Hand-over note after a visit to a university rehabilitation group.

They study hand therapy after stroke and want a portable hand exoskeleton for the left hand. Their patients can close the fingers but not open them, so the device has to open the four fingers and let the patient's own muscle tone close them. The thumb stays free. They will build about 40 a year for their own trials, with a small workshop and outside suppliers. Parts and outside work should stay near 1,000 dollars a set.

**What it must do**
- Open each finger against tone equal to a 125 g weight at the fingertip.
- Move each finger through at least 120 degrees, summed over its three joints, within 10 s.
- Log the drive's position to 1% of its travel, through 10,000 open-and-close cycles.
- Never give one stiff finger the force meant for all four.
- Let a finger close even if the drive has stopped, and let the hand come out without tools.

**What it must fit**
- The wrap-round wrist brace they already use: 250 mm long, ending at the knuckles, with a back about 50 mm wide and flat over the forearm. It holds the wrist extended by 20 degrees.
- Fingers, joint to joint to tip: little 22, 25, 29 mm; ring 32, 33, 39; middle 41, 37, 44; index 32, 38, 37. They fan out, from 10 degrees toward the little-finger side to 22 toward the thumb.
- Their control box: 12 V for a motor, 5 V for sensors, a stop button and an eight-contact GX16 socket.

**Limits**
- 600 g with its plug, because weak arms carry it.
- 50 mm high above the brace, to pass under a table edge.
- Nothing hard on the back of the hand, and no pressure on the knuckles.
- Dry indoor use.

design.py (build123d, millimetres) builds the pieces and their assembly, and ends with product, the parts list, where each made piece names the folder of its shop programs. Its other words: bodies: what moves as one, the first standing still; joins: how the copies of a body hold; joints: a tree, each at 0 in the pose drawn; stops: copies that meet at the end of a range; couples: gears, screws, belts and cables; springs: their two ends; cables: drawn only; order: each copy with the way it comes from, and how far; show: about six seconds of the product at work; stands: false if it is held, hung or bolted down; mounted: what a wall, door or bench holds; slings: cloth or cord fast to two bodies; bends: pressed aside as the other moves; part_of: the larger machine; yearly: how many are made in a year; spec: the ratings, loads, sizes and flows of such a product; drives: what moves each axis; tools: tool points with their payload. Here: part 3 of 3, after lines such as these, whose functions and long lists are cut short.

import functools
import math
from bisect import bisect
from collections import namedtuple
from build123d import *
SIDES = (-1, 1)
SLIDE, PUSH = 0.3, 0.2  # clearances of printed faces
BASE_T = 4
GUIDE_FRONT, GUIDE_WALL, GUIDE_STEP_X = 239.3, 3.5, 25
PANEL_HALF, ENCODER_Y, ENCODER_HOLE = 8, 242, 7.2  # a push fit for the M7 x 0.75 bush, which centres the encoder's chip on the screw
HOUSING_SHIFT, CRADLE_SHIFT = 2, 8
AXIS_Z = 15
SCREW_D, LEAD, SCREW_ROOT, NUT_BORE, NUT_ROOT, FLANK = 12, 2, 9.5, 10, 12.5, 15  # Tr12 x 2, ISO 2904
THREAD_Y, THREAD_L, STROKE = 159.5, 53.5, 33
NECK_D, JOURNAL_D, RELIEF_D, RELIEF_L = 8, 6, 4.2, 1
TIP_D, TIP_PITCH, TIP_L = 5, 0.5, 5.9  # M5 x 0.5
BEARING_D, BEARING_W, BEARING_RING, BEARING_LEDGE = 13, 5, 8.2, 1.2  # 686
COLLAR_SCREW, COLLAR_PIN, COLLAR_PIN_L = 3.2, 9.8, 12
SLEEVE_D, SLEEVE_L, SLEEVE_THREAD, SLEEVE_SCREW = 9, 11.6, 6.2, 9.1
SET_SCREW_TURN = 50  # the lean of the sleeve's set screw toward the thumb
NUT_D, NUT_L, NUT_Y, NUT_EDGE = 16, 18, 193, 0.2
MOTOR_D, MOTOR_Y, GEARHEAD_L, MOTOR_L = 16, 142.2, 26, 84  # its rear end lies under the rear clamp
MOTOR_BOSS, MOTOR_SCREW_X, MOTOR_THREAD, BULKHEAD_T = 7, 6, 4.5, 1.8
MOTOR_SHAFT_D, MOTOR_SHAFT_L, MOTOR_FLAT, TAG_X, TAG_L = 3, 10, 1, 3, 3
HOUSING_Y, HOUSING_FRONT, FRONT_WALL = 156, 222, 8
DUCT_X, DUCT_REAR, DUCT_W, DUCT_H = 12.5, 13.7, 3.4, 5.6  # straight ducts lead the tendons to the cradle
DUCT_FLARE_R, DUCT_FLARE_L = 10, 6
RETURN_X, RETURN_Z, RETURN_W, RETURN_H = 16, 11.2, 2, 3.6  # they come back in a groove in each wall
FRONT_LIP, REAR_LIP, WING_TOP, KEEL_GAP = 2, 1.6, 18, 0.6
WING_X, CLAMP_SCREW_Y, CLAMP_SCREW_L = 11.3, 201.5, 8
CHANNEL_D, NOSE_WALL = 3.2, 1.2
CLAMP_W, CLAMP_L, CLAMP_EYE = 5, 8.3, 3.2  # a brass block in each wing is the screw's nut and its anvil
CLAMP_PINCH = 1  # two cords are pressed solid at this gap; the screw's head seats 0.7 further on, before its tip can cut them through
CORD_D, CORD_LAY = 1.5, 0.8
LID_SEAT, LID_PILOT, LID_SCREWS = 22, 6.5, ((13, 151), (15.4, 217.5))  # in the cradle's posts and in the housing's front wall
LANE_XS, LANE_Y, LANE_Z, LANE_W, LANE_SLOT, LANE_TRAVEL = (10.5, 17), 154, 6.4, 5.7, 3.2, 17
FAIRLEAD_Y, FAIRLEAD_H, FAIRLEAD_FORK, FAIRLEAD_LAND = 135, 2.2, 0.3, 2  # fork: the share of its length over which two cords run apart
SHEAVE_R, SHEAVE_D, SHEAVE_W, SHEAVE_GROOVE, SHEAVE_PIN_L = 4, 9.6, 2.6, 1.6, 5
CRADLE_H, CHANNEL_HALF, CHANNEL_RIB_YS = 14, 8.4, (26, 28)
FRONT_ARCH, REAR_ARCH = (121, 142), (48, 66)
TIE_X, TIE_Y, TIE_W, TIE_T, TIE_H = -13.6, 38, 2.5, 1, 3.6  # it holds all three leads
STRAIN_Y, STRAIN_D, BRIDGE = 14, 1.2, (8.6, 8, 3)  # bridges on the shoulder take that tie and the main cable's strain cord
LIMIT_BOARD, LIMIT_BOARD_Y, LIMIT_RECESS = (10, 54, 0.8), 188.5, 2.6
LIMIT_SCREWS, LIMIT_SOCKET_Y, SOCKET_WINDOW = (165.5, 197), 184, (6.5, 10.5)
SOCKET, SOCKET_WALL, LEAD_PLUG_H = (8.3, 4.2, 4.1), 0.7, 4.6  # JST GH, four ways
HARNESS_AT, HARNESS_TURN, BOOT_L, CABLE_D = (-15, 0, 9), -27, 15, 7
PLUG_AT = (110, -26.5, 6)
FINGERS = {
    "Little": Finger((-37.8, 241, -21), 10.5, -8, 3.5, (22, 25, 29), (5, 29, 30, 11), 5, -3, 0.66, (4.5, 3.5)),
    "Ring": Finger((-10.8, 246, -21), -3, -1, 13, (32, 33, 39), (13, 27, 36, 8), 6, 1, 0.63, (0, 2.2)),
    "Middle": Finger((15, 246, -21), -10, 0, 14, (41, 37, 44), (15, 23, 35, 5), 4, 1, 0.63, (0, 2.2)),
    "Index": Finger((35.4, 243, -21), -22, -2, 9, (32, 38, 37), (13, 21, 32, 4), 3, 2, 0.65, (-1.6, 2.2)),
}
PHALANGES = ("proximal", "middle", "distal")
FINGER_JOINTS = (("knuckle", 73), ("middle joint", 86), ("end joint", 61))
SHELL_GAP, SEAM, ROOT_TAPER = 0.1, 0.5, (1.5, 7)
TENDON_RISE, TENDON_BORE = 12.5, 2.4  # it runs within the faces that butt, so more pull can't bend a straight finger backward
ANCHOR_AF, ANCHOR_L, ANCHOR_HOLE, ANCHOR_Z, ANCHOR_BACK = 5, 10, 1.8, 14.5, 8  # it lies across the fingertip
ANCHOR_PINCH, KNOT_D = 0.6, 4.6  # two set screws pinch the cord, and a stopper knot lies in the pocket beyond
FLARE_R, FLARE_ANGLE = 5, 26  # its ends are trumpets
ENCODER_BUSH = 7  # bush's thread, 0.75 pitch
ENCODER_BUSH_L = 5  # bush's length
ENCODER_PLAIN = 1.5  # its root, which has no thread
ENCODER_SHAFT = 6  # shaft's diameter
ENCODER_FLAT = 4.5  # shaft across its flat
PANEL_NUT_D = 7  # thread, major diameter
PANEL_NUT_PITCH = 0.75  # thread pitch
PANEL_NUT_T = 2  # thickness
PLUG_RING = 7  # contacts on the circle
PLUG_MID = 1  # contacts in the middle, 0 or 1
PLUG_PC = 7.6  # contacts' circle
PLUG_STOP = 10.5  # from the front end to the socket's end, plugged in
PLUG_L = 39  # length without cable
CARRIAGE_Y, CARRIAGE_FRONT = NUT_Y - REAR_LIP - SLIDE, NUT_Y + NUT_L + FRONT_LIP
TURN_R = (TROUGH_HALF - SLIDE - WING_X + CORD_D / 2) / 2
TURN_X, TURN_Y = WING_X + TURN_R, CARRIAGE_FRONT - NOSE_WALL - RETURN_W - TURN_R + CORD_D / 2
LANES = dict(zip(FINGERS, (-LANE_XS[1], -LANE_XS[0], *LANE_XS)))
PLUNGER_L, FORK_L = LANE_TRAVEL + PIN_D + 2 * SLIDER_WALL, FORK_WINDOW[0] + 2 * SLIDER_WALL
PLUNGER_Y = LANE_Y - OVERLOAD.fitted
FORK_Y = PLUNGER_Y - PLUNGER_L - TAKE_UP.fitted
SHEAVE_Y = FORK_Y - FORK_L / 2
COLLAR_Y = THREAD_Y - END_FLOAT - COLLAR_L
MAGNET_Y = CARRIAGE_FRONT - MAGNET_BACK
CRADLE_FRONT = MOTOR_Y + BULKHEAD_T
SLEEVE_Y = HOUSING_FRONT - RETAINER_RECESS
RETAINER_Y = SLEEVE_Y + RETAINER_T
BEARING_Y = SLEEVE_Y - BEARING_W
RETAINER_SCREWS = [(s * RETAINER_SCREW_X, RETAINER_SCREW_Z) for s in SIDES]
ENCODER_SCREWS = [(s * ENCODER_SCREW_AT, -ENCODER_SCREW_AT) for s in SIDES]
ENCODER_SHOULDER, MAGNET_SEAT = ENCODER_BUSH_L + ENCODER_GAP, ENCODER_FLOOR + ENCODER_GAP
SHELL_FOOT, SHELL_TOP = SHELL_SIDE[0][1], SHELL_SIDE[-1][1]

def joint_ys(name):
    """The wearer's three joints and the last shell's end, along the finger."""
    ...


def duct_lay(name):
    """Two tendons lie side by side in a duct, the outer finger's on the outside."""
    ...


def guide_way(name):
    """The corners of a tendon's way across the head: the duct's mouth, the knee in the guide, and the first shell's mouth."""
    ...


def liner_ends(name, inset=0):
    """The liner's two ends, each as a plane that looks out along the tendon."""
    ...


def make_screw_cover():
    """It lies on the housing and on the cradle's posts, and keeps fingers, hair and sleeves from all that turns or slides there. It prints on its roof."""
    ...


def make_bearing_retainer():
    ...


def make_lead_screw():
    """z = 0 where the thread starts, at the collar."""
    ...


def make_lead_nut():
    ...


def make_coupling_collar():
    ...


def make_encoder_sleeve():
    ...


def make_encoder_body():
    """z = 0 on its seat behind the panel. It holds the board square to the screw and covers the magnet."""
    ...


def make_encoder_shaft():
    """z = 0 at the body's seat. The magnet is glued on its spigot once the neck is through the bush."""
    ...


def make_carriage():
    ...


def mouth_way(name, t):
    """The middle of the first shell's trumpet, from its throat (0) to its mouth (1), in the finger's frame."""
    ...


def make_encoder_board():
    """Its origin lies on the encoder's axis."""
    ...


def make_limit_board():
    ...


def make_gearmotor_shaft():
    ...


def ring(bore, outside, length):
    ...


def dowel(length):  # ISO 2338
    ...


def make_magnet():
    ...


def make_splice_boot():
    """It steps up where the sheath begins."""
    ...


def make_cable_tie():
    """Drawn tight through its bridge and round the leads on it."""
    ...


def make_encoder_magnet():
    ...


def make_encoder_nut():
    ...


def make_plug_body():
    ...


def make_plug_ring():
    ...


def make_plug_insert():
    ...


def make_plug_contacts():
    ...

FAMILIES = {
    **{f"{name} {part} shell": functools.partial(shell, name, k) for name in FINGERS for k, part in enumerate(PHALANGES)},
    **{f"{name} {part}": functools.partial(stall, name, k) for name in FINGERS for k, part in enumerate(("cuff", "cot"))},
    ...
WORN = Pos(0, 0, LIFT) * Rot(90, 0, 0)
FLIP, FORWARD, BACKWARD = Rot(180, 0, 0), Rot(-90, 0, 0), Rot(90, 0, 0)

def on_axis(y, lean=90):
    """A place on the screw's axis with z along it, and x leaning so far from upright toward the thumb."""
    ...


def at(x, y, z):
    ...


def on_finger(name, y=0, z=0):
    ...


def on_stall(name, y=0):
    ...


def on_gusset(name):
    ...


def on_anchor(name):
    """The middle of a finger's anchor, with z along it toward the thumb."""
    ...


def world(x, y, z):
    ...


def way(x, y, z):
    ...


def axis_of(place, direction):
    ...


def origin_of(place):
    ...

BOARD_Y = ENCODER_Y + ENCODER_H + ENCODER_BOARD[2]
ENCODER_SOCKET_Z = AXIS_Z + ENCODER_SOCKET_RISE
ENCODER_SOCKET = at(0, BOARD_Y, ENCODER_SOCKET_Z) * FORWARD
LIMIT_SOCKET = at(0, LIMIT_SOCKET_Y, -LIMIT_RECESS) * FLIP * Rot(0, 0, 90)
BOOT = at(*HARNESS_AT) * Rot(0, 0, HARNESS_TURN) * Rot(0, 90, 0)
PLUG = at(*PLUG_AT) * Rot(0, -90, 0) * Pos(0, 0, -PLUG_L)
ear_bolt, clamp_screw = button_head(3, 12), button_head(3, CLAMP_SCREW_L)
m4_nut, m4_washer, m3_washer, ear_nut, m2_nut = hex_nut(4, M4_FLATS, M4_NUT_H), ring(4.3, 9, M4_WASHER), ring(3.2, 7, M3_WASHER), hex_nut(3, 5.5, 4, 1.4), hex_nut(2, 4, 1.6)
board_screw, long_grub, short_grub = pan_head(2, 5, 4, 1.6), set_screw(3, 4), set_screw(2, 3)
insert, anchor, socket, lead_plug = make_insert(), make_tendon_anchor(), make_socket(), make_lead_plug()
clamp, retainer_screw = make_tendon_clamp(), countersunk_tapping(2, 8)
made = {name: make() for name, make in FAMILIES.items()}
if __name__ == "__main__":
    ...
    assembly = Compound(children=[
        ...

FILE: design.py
        *[at(s * MOTOR_SCREW_X, CRADLE_FRONT, AXIS_Z) * FORWARD * board_screw for s in SIDES],  # Motor screw
        on_axis(MOTOR_Y) * make_gearmotor_shaft(),  # Gearmotor shaft-1
        on_axis(COLLAR_Y) * make_coupling_collar(),  # Coupling collar-1
        on_axis(COLLAR_Y + COLLAR_SCREW) * Rot(0, -90, 0) * Pos(0, 0, MOTOR_FLAT + 4) * long_grub,  # Collar set screw-1
        on_axis(COLLAR_Y + COLLAR_PIN) * Rot(0, 90, 0) * Pos(0, 0, -COLLAR_PIN_L / 2) * dowel(COLLAR_PIN_L),  # Collar pin-1
        on_axis(THREAD_Y) * make_lead_screw(),  # Lead screw-1
        on_axis(BEARING_Y) * ring(JOURNAL_D, BEARING_RING, BEARING_W),  # Bearing inner ring-1
        on_axis(BEARING_Y) * ring(BEARING_RING + 0.1, BEARING_D, BEARING_W),  # Bearing outer ring-1
        WORN * make_bearing_retainer(),  # Bearing retainer-1
        *[at(x, RETAINER_Y - 0.1, z) * FORWARD * retainer_screw for x, z in RETAINER_SCREWS],  # Retainer screw
        WORN * make_screw_cover(),  # Screw cover-1
        *[at(s * x, y, LID_SEAT - 0.1) * retainer_screw for x, y in LID_SCREWS for s in SIDES],  # Cover screw
        on_axis(SLEEVE_Y, SET_SCREW_TURN) * make_encoder_sleeve(),  # Encoder sleeve-1
        on_axis(SLEEVE_Y + SLEEVE_SCREW, SET_SCREW_TURN) * Rot(0, 90, 0) * Pos(0, 0, ENCODER_FLAT - ENCODER_SHAFT / 2 + 3) * short_grub,  # Sleeve set screw-1
        at(0, NUT_Y, AXIS_Z) * FORWARD * make_lead_nut(),  # Lead nut-1
        WORN * make_carriage(),  # Carriage-1
        *[at(s * WING_X, CLAMP_SCREW_Y, RETURN_Z - CLAMP_EYE) * clamp for s in SIDES],  # Tendon clamp
        *[at(s * WING_X, CLAMP_SCREW_Y, RETURN_Z - CHANNEL_D / 2 + CLAMP_PINCH + CLAMP_SCREW_L) * clamp_screw for s in SIDES],  # Tendon screw
        at(0, MAGNET_Y, KEEL_GAP) * make_magnet(),  # Magnet-1
        at(0, ENCODER_Y, AXIS_Z) * BACKWARD * make_encoder_body(),  # Encoder body-1
        on_axis(ENCODER_Y, SET_SCREW_TURN) * FLIP * Rot(0, 0, -90) * make_encoder_shaft(),  # Encoder shaft-1
        on_axis(ENCODER_Y + MAGNET_SEAT, SET_SCREW_TURN) * make_encoder_magnet(),  # Encoder magnet-1
        at(0, GUIDE_FRONT, AXIS_Z) * BACKWARD * make_encoder_nut(),  # Encoder nut-1
        at(0, BOARD_Y, AXIS_Z) * BACKWARD * make_encoder_board(),  # Encoder board-1
        *[at(x, BOARD_Y, AXIS_Z + z) * FORWARD * board_screw for x, z in ENCODER_SCREWS],  # Encoder screw
        at(0, LIMIT_BOARD_Y, -LIMIT_RECESS) * make_limit_board(),  # Limit board-1
        *[at(0, y, LIMIT_BOARD[2] - LIMIT_RECESS) * board_screw for y in LIMIT_SCREWS],  # Board screw
        *[at(0, y, -BASE_T) * FLIP * m2_nut for y in LIMIT_SCREWS],  # Board nut
        *[place * socket for place in (ENCODER_SOCKET, LIMIT_SOCKET)],  # Socket
        *[place * Pos(0, 0, SOCKET_WALL) * lead_plug for place in (ENCODER_SOCKET, LIMIT_SOCKET)],  # Lead plug
        WORN * make_cable_tie(),  # Cable tie-1
        BOOT * make_splice_boot(),  # Splice boot-1
        PLUG * make_plug_body(),  # Plug body-1
        PLUG * make_plug_ring(),  # Plug ring-1
        PLUG * make_plug_insert(),  # Plug insert-1
        PLUG * make_plug_contacts(),  # Plug contacts-1
        on_finger("Little") * made["Little proximal shell"],  # Little proximal shell-1
        on_finger("Little") * made["Little middle shell"],  # Little middle shell-1
        on_finger("Little") * made["Little distal shell"],  # Little distal shell-1
        on_stall("Little") * made["Little cuff"],  # Little cuff-1
        on_stall("Little") * made["Little cot"],  # Little cot-1
        on_gusset("Little") * made["Little gusset"],  # Little gusset-1
        WORN * made["Little liner"],  # Little liner-1
        on_finger("Ring") * made["Ring proximal shell"],  # Ring proximal shell-1
        on_finger("Ring") * made["Ring middle shell"],  # Ring middle shell-1
        on_finger("Ring") * made["Ring distal shell"],  # Ring distal shell-1
        on_stall("Ring") * made["Ring cuff"],  # Ring cuff-1
        on_stall("Ring") * made["Ring cot"],  # Ring cot-1
        on_gusset("Ring") * made["Ring gusset"],  # Ring gusset-1
        WORN * made["Ring liner"],  # Ring liner-1
        on_finger("Middle") * made["Middle proximal shell"],  # Middle proximal shell-1
        on_finger("Middle") * made["Middle middle shell"],  # Middle middle shell-1
        on_finger("Middle") * made["Middle distal shell"],  # Middle distal shell-1
        on_stall("Middle") * made["Middle cuff"],  # Middle cuff-1
        on_stall("Middle") * made["Middle cot"],  # Middle cot-1
        on_gusset("Middle") * made["Middle gusset"],  # Middle gusset-1
        WORN * made["Middle liner"],  # Middle liner-1
        on_finger("Index") * made["Index proximal shell"],  # Index proximal shell-1
        on_finger("Index") * made["Index middle shell"],  # Index middle shell-1
        on_finger("Index") * made["Index distal shell"],  # Index distal shell-1
        on_stall("Index") * made["Index cuff"],  # Index cuff-1
        on_stall("Index") * made["Index cot"],  # Index cot-1
        on_gusset("Index") * made["Index gusset"],  # Index gusset-1
        WORN * made["Index liner"],  # Index liner-1
        *[on_anchor(name) * Pos(0, 0, -ANCHOR_L / 2) * anchor for name in FINGERS],  # Tendon anchor
        *[on_anchor(name) * Rot(turn, 0, 0) * Pos(0, 0, ANCHOR_PINCH / 2 + 4) * long_grub for name in FINGERS for turn in (0, 180)],  # Anchor set screw
    ])


def run(body, *points):
    """Points of a cable in the arm's frame, each heading from its neighbour before to its neighbour after."""
    spots = [Vector(p) for p in points]
    return [[body, world(*p), way(*((spots[min(k + 1, len(spots) - 1)] - p).normalized() + (p - spots[k - 1]).normalized() if 0 < k < len(spots) - 1 else spots[min(k + 1, len(spots) - 1)] - spots[max(k - 1, 0)]))] for k, p in enumerate(spots)]


def stop(body, point, direction):
    return [body, world(*point), way(*direction)]


def body_name(name, k):
    return f"{name.lower()} {PHALANGES[k]}"


def lane_bodies(name):
    return [f"{name.lower()} {part}" for part in ("plunger", "fork", "sheave")]


def joint_name(name, k):
    return f"{name.lower()} {FINGER_JOINTS[k][0]}"


TENDON_RED = "#c8202c plastic"
# The free ends rise close behind the carriage, clear of the rear stops. They are cut short, and each pair ends in one knot under the cover
KNOTS = {
    "Little": ((-12, 190.1, 13), (-12, 190.2, 17), (-12, 190.2, 20.5)),
    "Ring": ((-10.4, 190.1, 13), (-10.4, 190.2, 17), (-10.4, 190.2, 20.5)),
    "Middle": ((10.4, 190.1, 13), (10.4, 190.2, 17), (10.4, 190.2, 20.5)),
    "Index": ((12, 190.1, 13), (12, 190.2, 17), (12, 190.2, 20.5)),
}


def tendon(name):
    """From the pinch in the fingertip's anchor, through the shells and the guide, round its sheave and the carriage's nose, through the clamp, to the knot behind it."""
    ys, lane, lay, back, ahead = joint_ys(name), LANES[name], duct_lay(name), (0, -1, 0), (0, 1, 0)
    s, (_, fork, sheave) = math.copysign(1, lane), lane_bodies(name)
    spots = [(2, ys[3] - ANCHOR_BACK - 1, ANCHOR_Z), (2, ys[3] - ANCHOR_BACK - ANCHOR_AF, ANCHOR_Z - SEAM), (2, ys[2] + SEAM, TENDON_RISE), (1, ys[2] - SEAM, TENDON_RISE),
             (1, ys[1] + SEAM, TENDON_RISE), (0, ys[1] - SEAM, TENDON_RISE), (0, mouth_way(name, 0).Y, TENDON_RISE)]
    through = [[body_name(name, k), origin_of(on_finger(name, y, z)), axis_of(on_finger(name), back)] for k, y, z in spots]
    duct, knee, mouth = guide_way(name)
    entry, exit_ = liner_ends(name, FLARE_R * math.sin(math.radians(FLARE_ANGLE)))
    through += [stop(body_name(name, 0), mouth, knee - mouth), stop("frame", exit_.origin, knee - mouth), stop("frame", entry.origin, duct - knee)]  # it spans the knuckle freely
    through += [stop("frame", duct + entry.z_dir * -DUCT_FLARE_L / 2, duct - knee), stop("frame", duct - Vector(0, DUCT_FLARE_L / 2, 0), back)]
    low, high = LANE_Z - SHEAVE_R, LANE_Z + SHEAVE_R
    through += [stop("frame", (s * (DUCT_REAR + lay), HOUSING_Y, low), back), stop("frame", (lane, FAIRLEAD_Y - FAIRLEAD_LAND, low), back), stop(fork, (lane, SHEAVE_Y, low), back),
                stop(sheave, (lane, SHEAVE_Y - SHEAVE_R, LANE_Z), (0, 0, 1)), stop(fork, (lane, SHEAVE_Y, high), ahead), stop("frame", (lane, FAIRLEAD_Y - FAIRLEAD_LAND, high), ahead),
                stop("frame", (s * RETURN_X, HOUSING_Y, RETURN_Z + lay), ahead)]
    turn = [((s * (TURN_X + TURN_R), TURN_Y, RETURN_Z + lay), ahead), ((s * TURN_X, TURN_Y + TURN_R, RETURN_Z + lay), (-s, 0, 0)), ((s * WING_X, TURN_Y, RETURN_Z + lay), back)]
    eye = Vector(s * (WING_X + lay * 0.95), 0, RETURN_Z)
    tail = eye + Vector(0, CARRIAGE_Y, 0)
    through += [stop("carriage", p, v) for p, v in (*turn, (eye + Vector(0, CLAMP_SCREW_Y, (CLAMP_PINCH - CHANNEL_D) / 2 + SLIDE), back), (tail, back))]
    return through + run("carriage", tail, *KNOTS[name])[1:]


def tendon_end(name, d, start, end):
    """A stretch of a tendon's end, measured from the anchor's middle toward the fingertip."""
    middle = joint_ys(name)[3] - ANCHOR_BACK
    return {"d": d, "finish": TENDON_RED, "through": [[body_name(name, 2), origin_of(on_finger(name, middle + y, ANCHOR_Z)), axis_of(on_finger(name), (0, 1, 0))] for y in (start, end)]}


def in_boot(u, v, along):
    return ["frame", origin_of(BOOT * Pos(u, v, along)), axis_of(BOOT, (0, 0, 1))]


def spliced(u, v):
    """A lead enters the boot beside the others, and ends at the splice with the main cable."""
    return [in_boot(u, v, 1), in_boot(0, 0, BOOT_L / 2)]


def in_plug(radius, angle, along):
    return ["frame", origin_of(PLUG * Rot(0, 0, angle) * Pos(radius, 0, along)), axis_of(PLUG, (0, 0, -1))]


def plug_core(k):
    """From the main cable's end to the solder cup of contact k."""
    radius, angle = PLUG_PC / 2 * (k < PLUG_RING), 90 + (k + 0.5) * 360 / PLUG_RING
    return [in_plug(radius / 2, angle, PLUG_L - 14), in_plug(radius, angle, PLUG_STOP + 2.5)]


def encoder_core(k):
    x, y = (k - 1.5) * 1.25, BOARD_Y + SOCKET_WALL + LEAD_PLUG_H
    d = k - 1.5
    return [stop("frame", (x, y, ENCODER_SOCKET_Z), (0, 1, 0)), stop("frame", (x - 4.5, y + 4 + d * 0.9, ENCODER_SOCKET_Z), (-1, 0, 0)),
            *run("frame", (-10, y + 4, ENCODER_SOCKET_Z), (-24, 254 + d, 14.5), (-34 - d * 0.9, 246 + d * 0.4, 13), (-32 - d * 0.9, 237, 12), (-29.5 - d * 0.9, 231 - d * 0.4, 12), (-33.5, 227.5 + d * 0.5, 11.5), (-38, 226 + d * 0.4, 10.5))[1:]]


def limit_core(k):
    d = k - 1.5
    return [stop("frame", (0, LIMIT_SOCKET_Y + d * 1.25, -LIMIT_RECESS - SOCKET_WALL - LEAD_PLUG_H), (0, 0, -1)), stop("frame", (-4, LIMIT_SOCKET_Y + d, -12), (-1, 0, 0)),
            stop("frame", (-10, 181, -12), (-1, -1, 0))]


def strain_cord():
    """The main cable's aramid cord leaves the splice under the signal leads and is knotted round its bridge. It is shorter than they are, so it takes a snag"""
    half, low, deck = BRIDGE[0] / 2 + STRAIN_D, CRADLE_H + STRAIN_D / 2, STRAIN_Y - BRIDGE[1] / 2 - STRAIN_D
    loop = [(TIE_X - 2, deck, low), (TIE_X - half, deck + 1, low), (TIE_X - half + 0.5, STRAIN_Y - 0.8, low), (TIE_X - 2.5, STRAIN_Y - 0.5, low), (TIE_X + 2.5, STRAIN_Y - 0.5, low), (TIE_X + half - 0.5, STRAIN_Y - 0.8, low), (TIE_X + half, deck + 1, low), (TIE_X - 1, deck - 1, low), (-16.5, 3, 11.5)]
    return [*run("frame", *loop), *spliced(-0.6, 1.2)]


def motor_core(s):
    return [stop("frame", (s * TAG_X, MOTOR_Y - MOTOR_L - TAG_L, AXIS_Z), (0, -1, 0)), stop("frame", (s * TAG_X / 3 - 1.5, REAR_ARCH[0], AXIS_Z), (-0.6, -1, 0.2)), stop("frame", (-6, 45 - s * 0.7, 17.3), (-1, -0.8, 0.4))]


# Rails, both from the control box off the arm, which is not part of this design. It holds the fuse, the H-bridge, the controller and the latching stop button that cuts the 12 V.
# The screw locks itself, and the fingers' tone is too weak to close them against their overload springs. The hand is freed without a tool by ripping the straps open: the splint slides forward, the tendons go slack and the sleeves slip off.
#   12 V, limited to 0.7 A (rated torque, 75 to 115 N at the nut), 1.6 A stalled: H-bridge, plug pins 1 and 2, main cable (0.34 mm2 cores), motor lead, the gearmotor's two tags
#   5 V, 30 mA: plug pins 3 and 4, main cable, spliced in the boot to the encoder lead and the limit lead
#   encoder A and B, push-pull, 1024 pulses a turn: the angle chip on the encoder board, encoder lead, plug pins 5 and 6, the controller's counter, which is zeroed at each Hall switch
#   Hall switches for open and closed: limit board, limit lead, plug pins 7 and 8, the controller's inputs
cables = [
    *[{"d": CORD_D, "finish": TENDON_RED, "through": tendon(name)} for name in FINGERS],  # braided polyethylene; they carry no current
    *[tendon_end(name, ANCHOR_PINCH, -1, ANCHOR_AF / 2) for name in FINGERS],  # pressed flat between the anchor's screws
    *[tendon_end(name, KNOT_D - 1, ANCHOR_AF / 2, ANCHOR_BACK - 1) for name in FINGERS],  # the stopper knots
    *[{"d": KNOT_D - 1, "finish": TENDON_RED, "through": run("carriage", (s * WING_X, 190.2, 20.5), (s * WING_X, 190.2, 24.1))} for s in SIDES],  # the knots behind the carriage, one for each pair
    *[{"d": 0.9, "finish": colour, "through": encoder_core(k)} for k, colour in enumerate(("#d98aa6 plastic", "white plastic", "#a8386a plastic", "white plastic"))],
    {"d": 3.2, "finish": "black rubber", "through": [*run("frame", (-37.5, 226.5, 10.5), (-42, 215, 10), (-46, 192, 10), (-42.5, 168, 12), (-31, 149, 19), (-24.5, 133, 23.2), (-21, 112, 17.5), (-16.5, 88, 15.8), (-14.2, 62, 19.6), (TIE_X - 0.3, TIE_Y, 18.7), (TIE_X, STRAIN_Y + 4, 18.7), (-14.5, 9.5, 18.7), (-18, 4.5, 14)), *spliced(-1.6, 0.8)]},
    *[{"d": 0.7, "finish": "black plastic", "through": limit_core(k)} for k in range(4)],
    {"d": 2.2, "finish": "black rubber", "through": [*run("frame", (-10, 181, -12), (-21, 168, -9), (-28.8, 154, -4), (-29.8, 146, 9), (-27.8, 133, 21), (-23.8, 112, 17), (-19.3, 88, 15.3), (-17, 62, 17.9), (TIE_X - 3.1, TIE_Y, 18.2), (TIE_X - 2.8, STRAIN_Y + 4, 18.2), (-17.4, 9.5, 18.1), (-20.8, 4.5, 12.5)), *spliced(-1.2, -1.9)]},
    *[{"d": 1.3, "finish": "black rubber", "through": motor_core(s)} for s in SIDES],
    {"d": 3, "finish": "black rubber", "through": [*run("frame", (-6, 45, 17.3), (TIE_X + 3.2, TIE_Y + 2.6, 18.6), (TIE_X + 2.8, TIE_Y - 2, 18.7), (-14.5, 31.5, 22), (-22, 25.5, 23.3), (-27, 16.5, 17), (-23.5, 6, 10)), *spliced(1.7, -0.4)]},
    {"d": STRAIN_D, "finish": "black plastic", "through": strain_cord()},
    {"d": CABLE_D, "finish": "#c9cfcb plastic", "through": [in_boot(0, 0, BOOT_L / 2), in_boot(0, 0, BOOT_L), stop("frame", (38, -21.5, 7), (1, -0.2, 0)), stop("frame", (80, PLUG_AT[1] - 0.8, PLUG_AT[2]), (1, 0, 0)), stop("frame", PLUG_AT, (1, 0, 0)), in_plug(0, 0, PLUG_L - 14)]},
    *[{"d": 1.2, "finish": "black plastic", "through": plug_core(k)} for k in range(PLUG_RING + PLUG_MID)],
]


def copies(name, *numbers):
    return [f"{name}-{n}" for n in numbers]


def own(name, material, finish, **more):
    return {name: {"folder": name.lower().replace(" ", "_").replace("-", "_"), "material": material, "finish": finish, **more}}


def thread(male, d, pitch, start, end):
    return {"male": male, "d": d, "pitch": pitch, "from": list(start), "to": list(end)}


def put(names, direction, travel=30, **more):
    return {"put": names if isinstance(names, list) else [names], "from": direction, "travel": travel, **more}


ABOVE, BELOW, AHEAD, BEHIND = way(0, 0, 1), way(0, 0, -1), way(0, 1, 0), way(0, -1, 0)
SET_SCREW_WAY = axis_of(on_axis(0, SET_SCREW_TURN), (1, 0, 0))
PRINTED = ["Base plate", "Knuckle bar", "Mounting rail", "Dovetail slider", "Tail stop", "Screw housing", "Carriage", "Motor cradle", "Front clamp", "Rear clamp", "Backing strip", "Screw cover", *(n for n in FAMILIES if n.endswith("shell"))]
BLACK_PRINT, BLACK_CLOTH = "#202226 plastic", "#1b1b1d fabric"
CLOTH_FINISH = {"patch": "#333335 fabric", "strap": "#585a56 fabric", "binding": "#242424 fabric"}
BRACE = "wrap-round wrist brace, left hand, 250 mm long, with an aluminium palm stay and three hook-and-loop straps"
BRACE_GRAMS = {"Back panel": 32.5, "Palm panel": 18.7, "Thumb patch": 0.2, "Waist patch": 0.1, "Elbow patch": 0.3, "Wrist strap": 4.1, "Forearm strap": 3.1, "Palm strap": 0.8,
               "Elbow back binding": 1, "Elbow palm binding": 0.6, "Knuckle back binding": 1, "Knuckle palm binding": 0.5, "Palm stay": 10.7, "Stay welt": 1.3, "Stay cover": 2.3}
GEARMOTOR = "planetary gear motor 16 mm, 12 V, 130 rpm, 0.15 N m rated, 0.35 N m peak, 1.6 A"
GX16 = "GX aviation plug GX16-8, 8 contacts, 7 mm cable, 200 V, 5 A"
TIP_Z = SLEEVE_Y - THREAD_Y
FULL = 360 * STROKE / LEAD
RATED_TORQUE, TENDON_PULL = 0.15, 40  # N m at the gearhead; N in the four tendons together
SCREW_SPEED = 780  # degrees a second
FINGER_LOAD = 0.125

pieces = {}
for name in PRINTED:
    pieces |= own(name, "PETG", BLACK_PRINT)
for name in FAMILIES:
    if name.endswith(("cuff", "cot", "gusset")):
        pieces |= own(name, "fabric", BLACK_CLOTH)
for name, grams in BRACE_GRAMS.items():
    pieces[name] = {"bought": BRACE, "material": "fabric", "finish": CLOTH_FINISH.get(name.split()[-1], BLACK_CLOTH), "grams": grams}
pieces["Palm stay"] |= {"material": "aluminium", "finish": "aluminium"}
pieces |= {
    **own("Cushion", "foam", "dark grey foam"),
    **own("Knuckle pad", "foam", "dark grey foam"),
    **own("Lead screw", "aluminium 7075-T6", "aluminium", threads=[thread(True, TIP_D, TIP_PITCH, (0, 0, TIP_Z), (0, 0, TIP_Z + TIP_L))]),
    **own("Bearing retainer", "aluminium 6061-T6", "#202226 anodised"),
    **own("Coupling collar", "aluminium 7075-T6", "aluminium"),
    **own("Encoder sleeve", "stainless steel 303", "stainless steel", threads=[thread(False, TIP_D, TIP_PITCH, (0, 0, 0), (0, 0, SLEEVE_THREAD))]),
    **own("Encoder body", "aluminium 6061-T6", "aluminium", threads=[thread(True, ENCODER_BUSH, PANEL_NUT_PITCH, (0, 0, ENCODER_PLAIN), (0, 0, ENCODER_BUSH_L))]),

    **own("Encoder shaft", "aluminium 6061-T6", "aluminium"),
    **own("Lead nut", "acetal (POM)", "white plastic"),
    **own("Sheave", "brass C360", "brass"),
    **own("Sheave fork", "aluminium 7075-T6", "aluminium"),
    **own("Plunger", "acetal (POM)", "white plastic"),
    **own("Overload spring", "spring steel", "steel"),
    **own("Take-up spring", "spring steel", "steel"),
    **own("Tendon anchor", "brass C360", "brass"),
    **own("Tendon clamp", "brass C360", "brass"),
    **own("Encoder board", "FR4", "black plastic"),
    **own("Limit board", "FR4", "black plastic"),
    **{f"{name} liner": {"bought": "PTFE tube 3 x 2, cut to length and flared", "material": "PTFE", "finish": "black plastic", "grams": 0.1, "flexible": True} for name in FINGERS},
    **{name: {"bought": size, **({"finish": "zinc steel"} if name.endswith(("bolt", "Tail screw")) else {})} for name, size in {
        "Rail bolt": "ISO10642 M4x12", "Long bolt": "ISO10642 M4x25", "Bar bolt": "ISO10642 M4x16", "Short bolt": "ISO10642 M4x12", "Washer": "ISO7089 M4", "Nut": "ISO4032 M4",
        "Slider screw": "ISO10642 M3x8", "Tail screw": "ISO4762 M3x8", "Insert": "INSERT M3x4", "Ear bolt": "ISO7380 M3x12", "Ear washer": "ISO7089 M3", "Ear nut": "ISO10511 M3",
        "Sheave pin": "ISO2338 2x5", "Lane pin": "ISO2338 2x16", "Collar pin": "ISO2338 2x12", "Collar set screw": "ISO4026 M3x4", "Sleeve set screw": "ISO4026 M2x3", "Anchor set screw": "ISO4026 M3x4", "Tendon screw": "ISO7380 M3x8",
        "Bearing inner ring": "BEARING 686", "Bearing outer ring": "BEARING 686", "Magnet": "MAGNET 3x2", "Board screw": "ISO7045 M2x5", "Board nut": "ISO4032 M2", "Motor screw": "ISO7045 M2x5", "Retainer screw": "WOOD 2x8", "Cover screw": "WOOD 2x8"}.items()},
    "Gearmotor": {"bought": GEARMOTOR, "material": "steel", "finish": "black paint", "grams": 74, "threads": [thread(False, 2, 0.4, (s * MOTOR_SCREW_X, 0, 0), (s * MOTOR_SCREW_X, 0, -MOTOR_THREAD)) for s in SIDES]},
    "Gearmotor shaft": {"bought": GEARMOTOR, "material": "steel", "finish": "steel", "grams": 1},
    "Encoder magnet": {"bought": "ring magnet 6 x 2 x 3, magnetised across, neodymium N42", "material": "neodymium magnet", "finish": "nickel", "grams": 0.57},
    "Encoder screw": {"bought": "ISO7045 M2x5", "material": "stainless steel 316", "finish": "stainless steel"},  # A4, which leaves the magnet's field alone
    "Encoder nut": {"bought": "thin panel nut M7x0.75, hexagon 10, 2 thick, brass", "material": "brass", "finish": "nickel", "grams": 0.88, "threads": [thread(False, PANEL_NUT_D, PANEL_NUT_PITCH, (0, 0, 0), (0, 0, PANEL_NUT_T))]},
    "Socket": {"bought": "board socket JST GH BM04B-GHS-TBT, 4 contacts, 1 A", "material": "PA9T with tinned brass contacts", "finish": "#9a9c9a plastic", "grams": 0.15},
    "Lead plug": {"bought": "lead plug JST GH GHR-04V-S, 4 contacts, 1 A", "material": "PBT", "finish": "#9a9c9a plastic", "grams": 0.1},
    "Cable tie": {"bought": "cable tie 2.5 x 100, nylon", "material": "PA6", "finish": "black plastic", "grams": 0.2, "flexible": True},
    "Splice boot": {"bought": "heat-shrink sleeve 12/4 with adhesive lining", "material": "rubber", "finish": "black rubber", "grams": 0.4},
    "Plug body": {"bought": GX16, "material": "zinc alloy, nickel plated", "finish": "nickel", "grams": 15.2},
    "Plug ring": {"bought": GX16, "material": "zinc alloy, nickel plated", "finish": "nickel", "grams": 5.8},
    "Plug insert": {"bought": GX16, "material": "phenolic", "finish": "black plastic", "grams": 1.5},
    "Plug contacts": {"bought": GX16, "material": "brass, silver plated", "finish": "brass", "grams": 1.18},
}

bodies = {
    "frame": ["Base plate-1"],
    "screw": ["Lead screw-1", "Coupling collar-1", "Collar set screw-1", "Collar pin-1", "Gearmotor shaft-1", "Bearing inner ring-1", "Encoder sleeve-1", "Sleeve set screw-1", "Encoder shaft-1", "Encoder magnet-1"],
    "carriage": ["Carriage-1", "Lead nut-1", *copies("Tendon clamp", 1, 2), *copies("Tendon screw", 1, 2), "Magnet-1"],
}
joints = [
    {"name": "screw", "type": "hinge", "on": "frame", "moves": "screw", "at": world(0, BEARING_Y, AXIS_Z), "axis": AHEAD, "range": [0, FULL]},
    {"name": "carriage", "type": "slide", "on": "frame", "moves": "carriage", "at": world(0, CLAMP_SCREW_Y, AXIS_Z), "axis": BEHIND, "range": [0, STROKE]},
]
couples = [
    {"follows": "carriage", "drive": "screw", "ratio": LEAD / 360, "between": ["Lead nut-1", "Lead screw-1"]},
]
stops = [{"joint": "carriage", "at": end, "between": ["Carriage-1", "Screw housing-1"]} for end in (0, STROKE)]
joins = [
    ["Cushion-1", "Backing strip-1", "glue"], ["Knuckle pad-1", "Knuckle bar-1", "glue"],
    *[[f"Insert-{n}", host, "press"] for n, host in enumerate(["Dovetail slider-1"] * 3 + ["Tail stop-1"], 1)],  # knurled inserts, melted in with an iron
    ["Magnet-1", "Carriage-1", "glue"],
    ["Encoder magnet-1", "Encoder shaft-1", "glue"],  # epoxy
    ["Socket-1", "Encoder board-1", "solder"], ["Socket-2", "Limit board-1", "solder"],
    *[[f"Lead plug-{n}", f"Socket-{n}", "press"] for n in (1, 2)],  # they latch
    ["Cable tie-1", "Motor cradle-1", "tie"],
    # medium threadlocker, of a kind that PETG bears
    ["Encoder sleeve-1", "Lead screw-1", "glue"], ["Sleeve set screw-1", "Encoder sleeve-1", "glue"], *[[part, "Coupling collar-1", "glue"] for part in ("Collar set screw-1", "Collar pin-1")],
    *[[f"Nut-{n}", bolt, "glue"] for n, bolt in enumerate([*copies("Bar bolt", 1, 2), *copies("Short bolt", 1, 2), *copies("Long bolt", *range(1, 7)), *copies("Rail bolt", 1, 2, 3, 4)], 1)],
    *[[part, "Encoder body-1", "glue"] for part in copies("Encoder screw", 1, 2)],
    *[[f"Board nut-{n}", f"Board screw-{n}", "glue"] for n in (1, 2)], *[[pin, "Motor cradle-1", "glue"] for pin in copies("Lane pin", 1, 2, 3, 4)],
    *[[f"{name} liner-1", "Base plate-1", "stake"] for name in FINGERS],  # flared at both ends with a hot cone
]
springs, sheave_groups = [], []
for n, (name, x) in enumerate(LANES.items(), 1):
    (plunging, floating, turning), (stop_pin, end_pin) = lane_bodies(name), copies("Lane pin", 1 + (x > 0), 3 + (x > 0))
    plunger_copy, fork_copy, pin_copy, sheave_copy = [f"{piece}-{n}" for piece in ("Plunger", "Sheave fork", "Sheave pin", "Sheave")]
    bodies |= {plunging: [plunger_copy], floating: [fork_copy, pin_copy], turning: [sheave_copy]}
    gives, takes_up = f"{name.lower()} overload", f"{name.lower()} take-up"
    joints += [
        {"name": gives, "type": "slide", "on": "frame", "moves": plunging, "at": world(x, PLUNGER_Y - PLUNGER_L / 2, LANE_Z), "axis": AHEAD, "range": [0, LANE_TRAVEL]},
        {"name": takes_up, "type": "slide", "on": plunging, "moves": floating, "at": world(x, SHEAVE_Y, LANE_Z), "axis": BEHIND, "range": [0, LANE_TRAVEL], "holds_by": "load"},  # the tendon draws it to the plunger
        {"name": turning, "type": "hinge", "on": floating, "moves": turning, "at": world(x, SHEAVE_Y, LANE_Z), "axis": way(1, 0, 0)}]
    couples.append({"follows": turning, "drive": "carriage", "ratio": math.degrees(1 / SHEAVE_R), "cable": True})
    stops += [*[{"joint": gives, "at": end, "between": [plunger_copy, stop_pin]} for end in (0, LANE_TRAVEL)],
              {"joint": takes_up, "at": 0, "between": [fork_copy, plunger_copy]}, {"joint": takes_up, "at": LANE_TRAVEL, "between": [fork_copy, end_pin]}]
    springs += [{"copy": f"Overload spring-{n}", "from": ["frame", world(x, LANE_Y, LANE_Z)], "to": [plunging, world(x, PLUNGER_Y, LANE_Z)]},
                {"copy": f"Take-up spring-{n}", "from": [plunging, world(x, PLUNGER_Y - PLUNGER_L, LANE_Z)], "to": [floating, world(x, FORK_Y, LANE_Z)]}]
    joins.append([pin_copy, fork_copy, "glue"])
    sheave_groups += [{"group": turning, "steps": [{"put": [fork_copy]}, put(sheave_copy, ABOVE), put(pin_copy, [1, 0, 0])]}, put(f"@{turning}", BEHIND, 60)]
slings, finger_steps = [], []
for n, (name, finger) in enumerate(FINGERS.items()):
    chain = ["frame", *(body_name(name, k) for k in range(3))]
    shells, cuff, cot, wall = [f"{name} {part} shell-1" for part in PHALANGES], f"{name} cuff-1", f"{name} cot-1", f"{name} gusset-1"
    barrel, anvil, grub = f"Tendon anchor-{n + 1}", *copies("Anchor set screw", 2 * n + 1, 2 * n + 2)
    bodies[chain[1]] = [shells[0], cuff]  # cuff and cot meet under the middle shell, which holds both; each bends over one joint, but is listed with one shell
    bodies[chain[2]] = [shells[1]]
    bodies[chain[3]] = [shells[2], cot, wall, barrel, anvil, grub]
    for k, (_, reach) in enumerate(FINGER_JOINTS):
        place = on_finger(name, joint_ys(name)[k])
        held = {"flexes": (cuff, cot)[k - 1]} if k else {"hosted": True}
        joints.append({"name": joint_name(name, k), "type": "hinge", "on": chain[k], "moves": chain[k + 1], "at": origin_of(place), "axis": axis_of(place, (-1, 0, 0)), "range": [0, reach], **held})
        # the tendon only straightens
        couples.append({"follows": joint_name(name, k), "drive": "carriage", "ratio": finger.share * reach / STROKE, "cable": True})
    stops.append({"joint": joint_name(name, 0), "at": 0, "between": [shells[0], "Base plate-1"]})
    for k, sleeve in enumerate((cuff, cot)):
        stops.append({"joint": joint_name(name, k + 1), "at": 0, "between": [shells[k + 1], shells[k]]})
        slings.append([sleeve, chain[k + 1], chain[k + 2]])
        joins += [[sleeve, host, "sew"] for host in shells[k:k + 2]]  # with bonded nylon thread, round the shells' edges
    joins += [[wall, cot, "sew"], [barrel, shells[2], "glue"], [anvil, barrel, "glue"]]  # the inner set screw is the anvil, and is locked; the outer one sets the tendon's length
    under, thumbward, outward, tipward, rootward = [axis_of(on_finger(name), v) for v in ((0, 0, -1), (1, 0, 0), (-1, 0, 0), (0, 1, 0), (0, -1, 0))]
    finger_steps += [
        {"group": name, "steps": [
            {"put": [shells[2]]}, {"group": f"{name} anchor", "steps": [{"put": [barrel]}, put(anvil, thumbward), put(grub, outward)]}, put(f"@{name} anchor", outward),
            {"group": f"{name} cot", "steps": [{"put": [cot]}, put(wall, tipward)]}, put(f"@{name} cot", under), put(shells[1], rootward), put(cuff, under), put(shells[0], rootward)]},
        put(f"@{name}", tipward, 130)]

order = [
    {"group": "splint", "steps": [
        {"put": [f"{name}-1" for name in BRACE_GRAMS]}, {"put": ["Backing strip-1"], "path": [[0, 15, 0], [0, 15, -160]]}, put("Mounting rail-1", ABOVE), put(copies("Rail bolt", 1, 2, 3, 4), BELOW, 15),
        put(copies("Washer", 11, 12, 13, 14), ABOVE), put(copies("Nut", 11, 12, 13, 14), ABOVE), {"put": ["Cushion-1"], "path": [[0, 12, 0], [0, 12, -160]]}]},
    {"put": ["@splint"]},
    {"group": "drive", "steps": [
        {"put": ["Base plate-1"]},
        *[{"put": [f"{name} liner-1"], "in_place": "threaded"} for name in FINGERS],
        {"group": "slider", "steps": [{"put": ["Dovetail slider-1"]}, put(copies("Insert", 1, 2, 3), ABOVE)]}, put("@slider", BELOW), put(copies("Slider screw", 1, 2, 3), ABOVE),
        {"group": "limit switches", "steps": [{"put": ["Limit board-1"]}, put("Socket-2", BELOW)]}, put("@limit switches", ABOVE),
        put(copies("Board screw", 1, 2), ABOVE), put(copies("Board nut", 1, 2), BELOW),
        {"group": "encoder", "steps": [
            {"put": ["Encoder body-1"]}, put("Encoder shaft-1", BEHIND), put("Encoder magnet-1", AHEAD),
            {"group": "angle sensor", "steps": [{"put": ["Encoder board-1"]}, put("Socket-1", AHEAD)]}, put("@angle sensor", AHEAD), put(copies("Encoder screw", 1, 2), AHEAD)]}, put("@encoder", AHEAD),
        put("Encoder nut-1", BEHIND, 15), put("Encoder sleeve-1", BEHIND, 10),
        {"group": "housing", "steps": [{"put": ["Screw housing-1"]}, put(["Bearing outer ring-1", "Bearing inner ring-1"], AHEAD), put("Bearing retainer-1", AHEAD), put(copies("Retainer screw", 1, 2), AHEAD)]},
        {"put": ["@housing"], "path": [[0, 0, -HOUSING_SHIFT], [0, -30, -HOUSING_SHIFT]]},
        put("Knuckle bar-1", BELOW), put(copies("Bar bolt", 1, 2), BELOW),
        put(copies("Washer", 1, 2), ABOVE), put(copies("Nut", 1, 2), ABOVE),
        *[put(f"{piece}-{n}", [s, 0, 0], 15) for piece in ("Washer", "Nut") for n, s in zip((3, 4), SIDES)], put(copies("Short bolt", 1, 2), BELOW),
        {"group": "screw", "steps": [
            {"put": ["Lead screw-1"]}, put("Lead nut-1", AHEAD, 36, lead=LEAD, at=world(0, NUT_Y, AXIS_Z)),
            {"group": "carriage", "steps": [{"put": ["Carriage-1"]}, *[put(f"Tendon clamp-{n}", [s, 0, 0]) for n, s in enumerate(SIDES, 1)], put(copies("Tendon screw", 1, 2), ABOVE), put("Magnet-1", BELOW)]}, put("@carriage", BELOW)]},
        {"put": ["@screw"], "path": [[0, 0, -14], [0, -30, -14]]}, put("Sleeve set screw-1", SET_SCREW_WAY),  # tightened with a feeler gauge between the encoder shaft's shoulder and the bush
        {"group": "motor", "steps": [
            {"put": ["Gearmotor-1", "Gearmotor shaft-1"]}, {"put": ["Motor cradle-1"], "path": [[0, 0, 13], [0, 30, 13]]}, put(copies("Motor screw", 1, 2), AHEAD),
            {"group": "collar", "steps": [{"put": ["Coupling collar-1"]}, put("Collar pin-1", [1, 0, 0]), put("Collar set screw-1", [-1, 0, 0])]}, put("@collar", AHEAD),  # the shaft is turned until the set screw is on top, to tighten it
            put(copies("Overload spring", 1, 2, 3, 4), BEHIND, 160), put(copies("Plunger", 1, 2, 3, 4), BEHIND, 90), *[put(f"Lane pin-{n}", [s, 0, 0]) for n, s in zip((1, 2), SIDES)],
            put(copies("Take-up spring", 1, 2, 3, 4), BEHIND, 60), *sheave_groups,  # each fork goes in with its tendon round the sheave, and both ends drawn forward
            *[put(f"Lane pin-{n}", [s, 0, 0]) for n, s in zip((3, 4), SIDES)]]},
        {"put": ["@motor"], "path": [[0, 0, -CRADLE_SHIFT], [0, -30, -CRADLE_SHIFT]]},
        put(copies("Ear washer", 1, 2), BEHIND, 8), put(copies("Ear bolt", 1, 2), BEHIND, 20), put(copies("Ear washer", 3, 4), AHEAD, 10), put(copies("Ear nut", 1, 2), AHEAD, 10),
        put(["Front clamp-1", "Rear clamp-1"], ABOVE), put(copies("Long bolt", *range(1, 7)), BELOW),
        put(copies("Washer", *range(5, 11)), ABOVE), put(copies("Nut", *range(5, 11)), ABOVE), put("Knuckle pad-1", BELOW),
        *finger_steps,  # each tendon is then drawn through with a wire needle, and clamped
        put("Screw cover-1", ABOVE), put(copies("Cover screw", 1, 2, 3, 4), ABOVE),
        put("Lead plug-1", AHEAD, 10), put("Lead plug-2", BELOW, 10), {"put": ["Cable tie-1"], "in_place": "tied"}]},
    put("@drive", AHEAD, 260),
    {"group": "stop", "steps": [{"put": ["Tail stop-1"]}, put("Insert-4", ABOVE)]}, put("@stop", BEHIND, 40), put("Tail screw-1", ABOVE),
    put("Splice boot-1", axis_of(BOOT, (0, 0, 1))), put(["Plug body-1", "Plug ring-1", "Plug insert-1", "Plug contacts-1"], [1, 0, 0]),
]

product = {
    "name": "Portable hand exoskeleton",
    "yearly": 40,
    "pieces": pieces,
    "bodies": bodies,
    "joins": joins,
    "joints": joints,
    "stops": stops,
    "couples": couples,
    "springs": springs,
    "slings": slings,
    # as the fingertips close up, a shell presses the spare cloth of its neighbour's cot aside
    "bends": [[f"{cot} cot-1", f"{tip} distal shell-1"] for cot, tip in (("Ring", "Little"), ("Middle", "Ring"), ("Middle", "Index"))],
    "cables": cables,
    "drives": [{"joint": "screw", "by": ["Gearmotor-1", "Gearmotor shaft-1"], "rated": RATED_TORQUE, "peak": 0.35, "speed": SCREW_SPEED}],
    "tools": [{"on": f"{name} distal shell-1", "at": origin_of(on_finger(name, joint_ys(name)[3], SHELL_FOOT)), "payload_kg": FINGER_LOAD} for name in FINGERS],
    "order": order,
    "show": [{"move": {"screw": end}, "seconds": FULL / SCREW_SPEED, "steady": True} for end in (FULL, 0)],
    "stands": False,
    "part_of": "the wearer's left hand",
    "mounted": ["Back panel-1", "Palm panel-1"],  # strapped to the wearer's forearm
    "spec": {
        "grams": 475,
        "volts": 12,
        "work": [{"drive": "screw", "by": "motor", "out": "carriage", "travel": STROKE, "newtons": TENDON_PULL, "rated": 1000 * RATED_TORQUE}],
        "loads": [{"joint": "carriage", "newtons": TENDON_PULL}],
    },
}
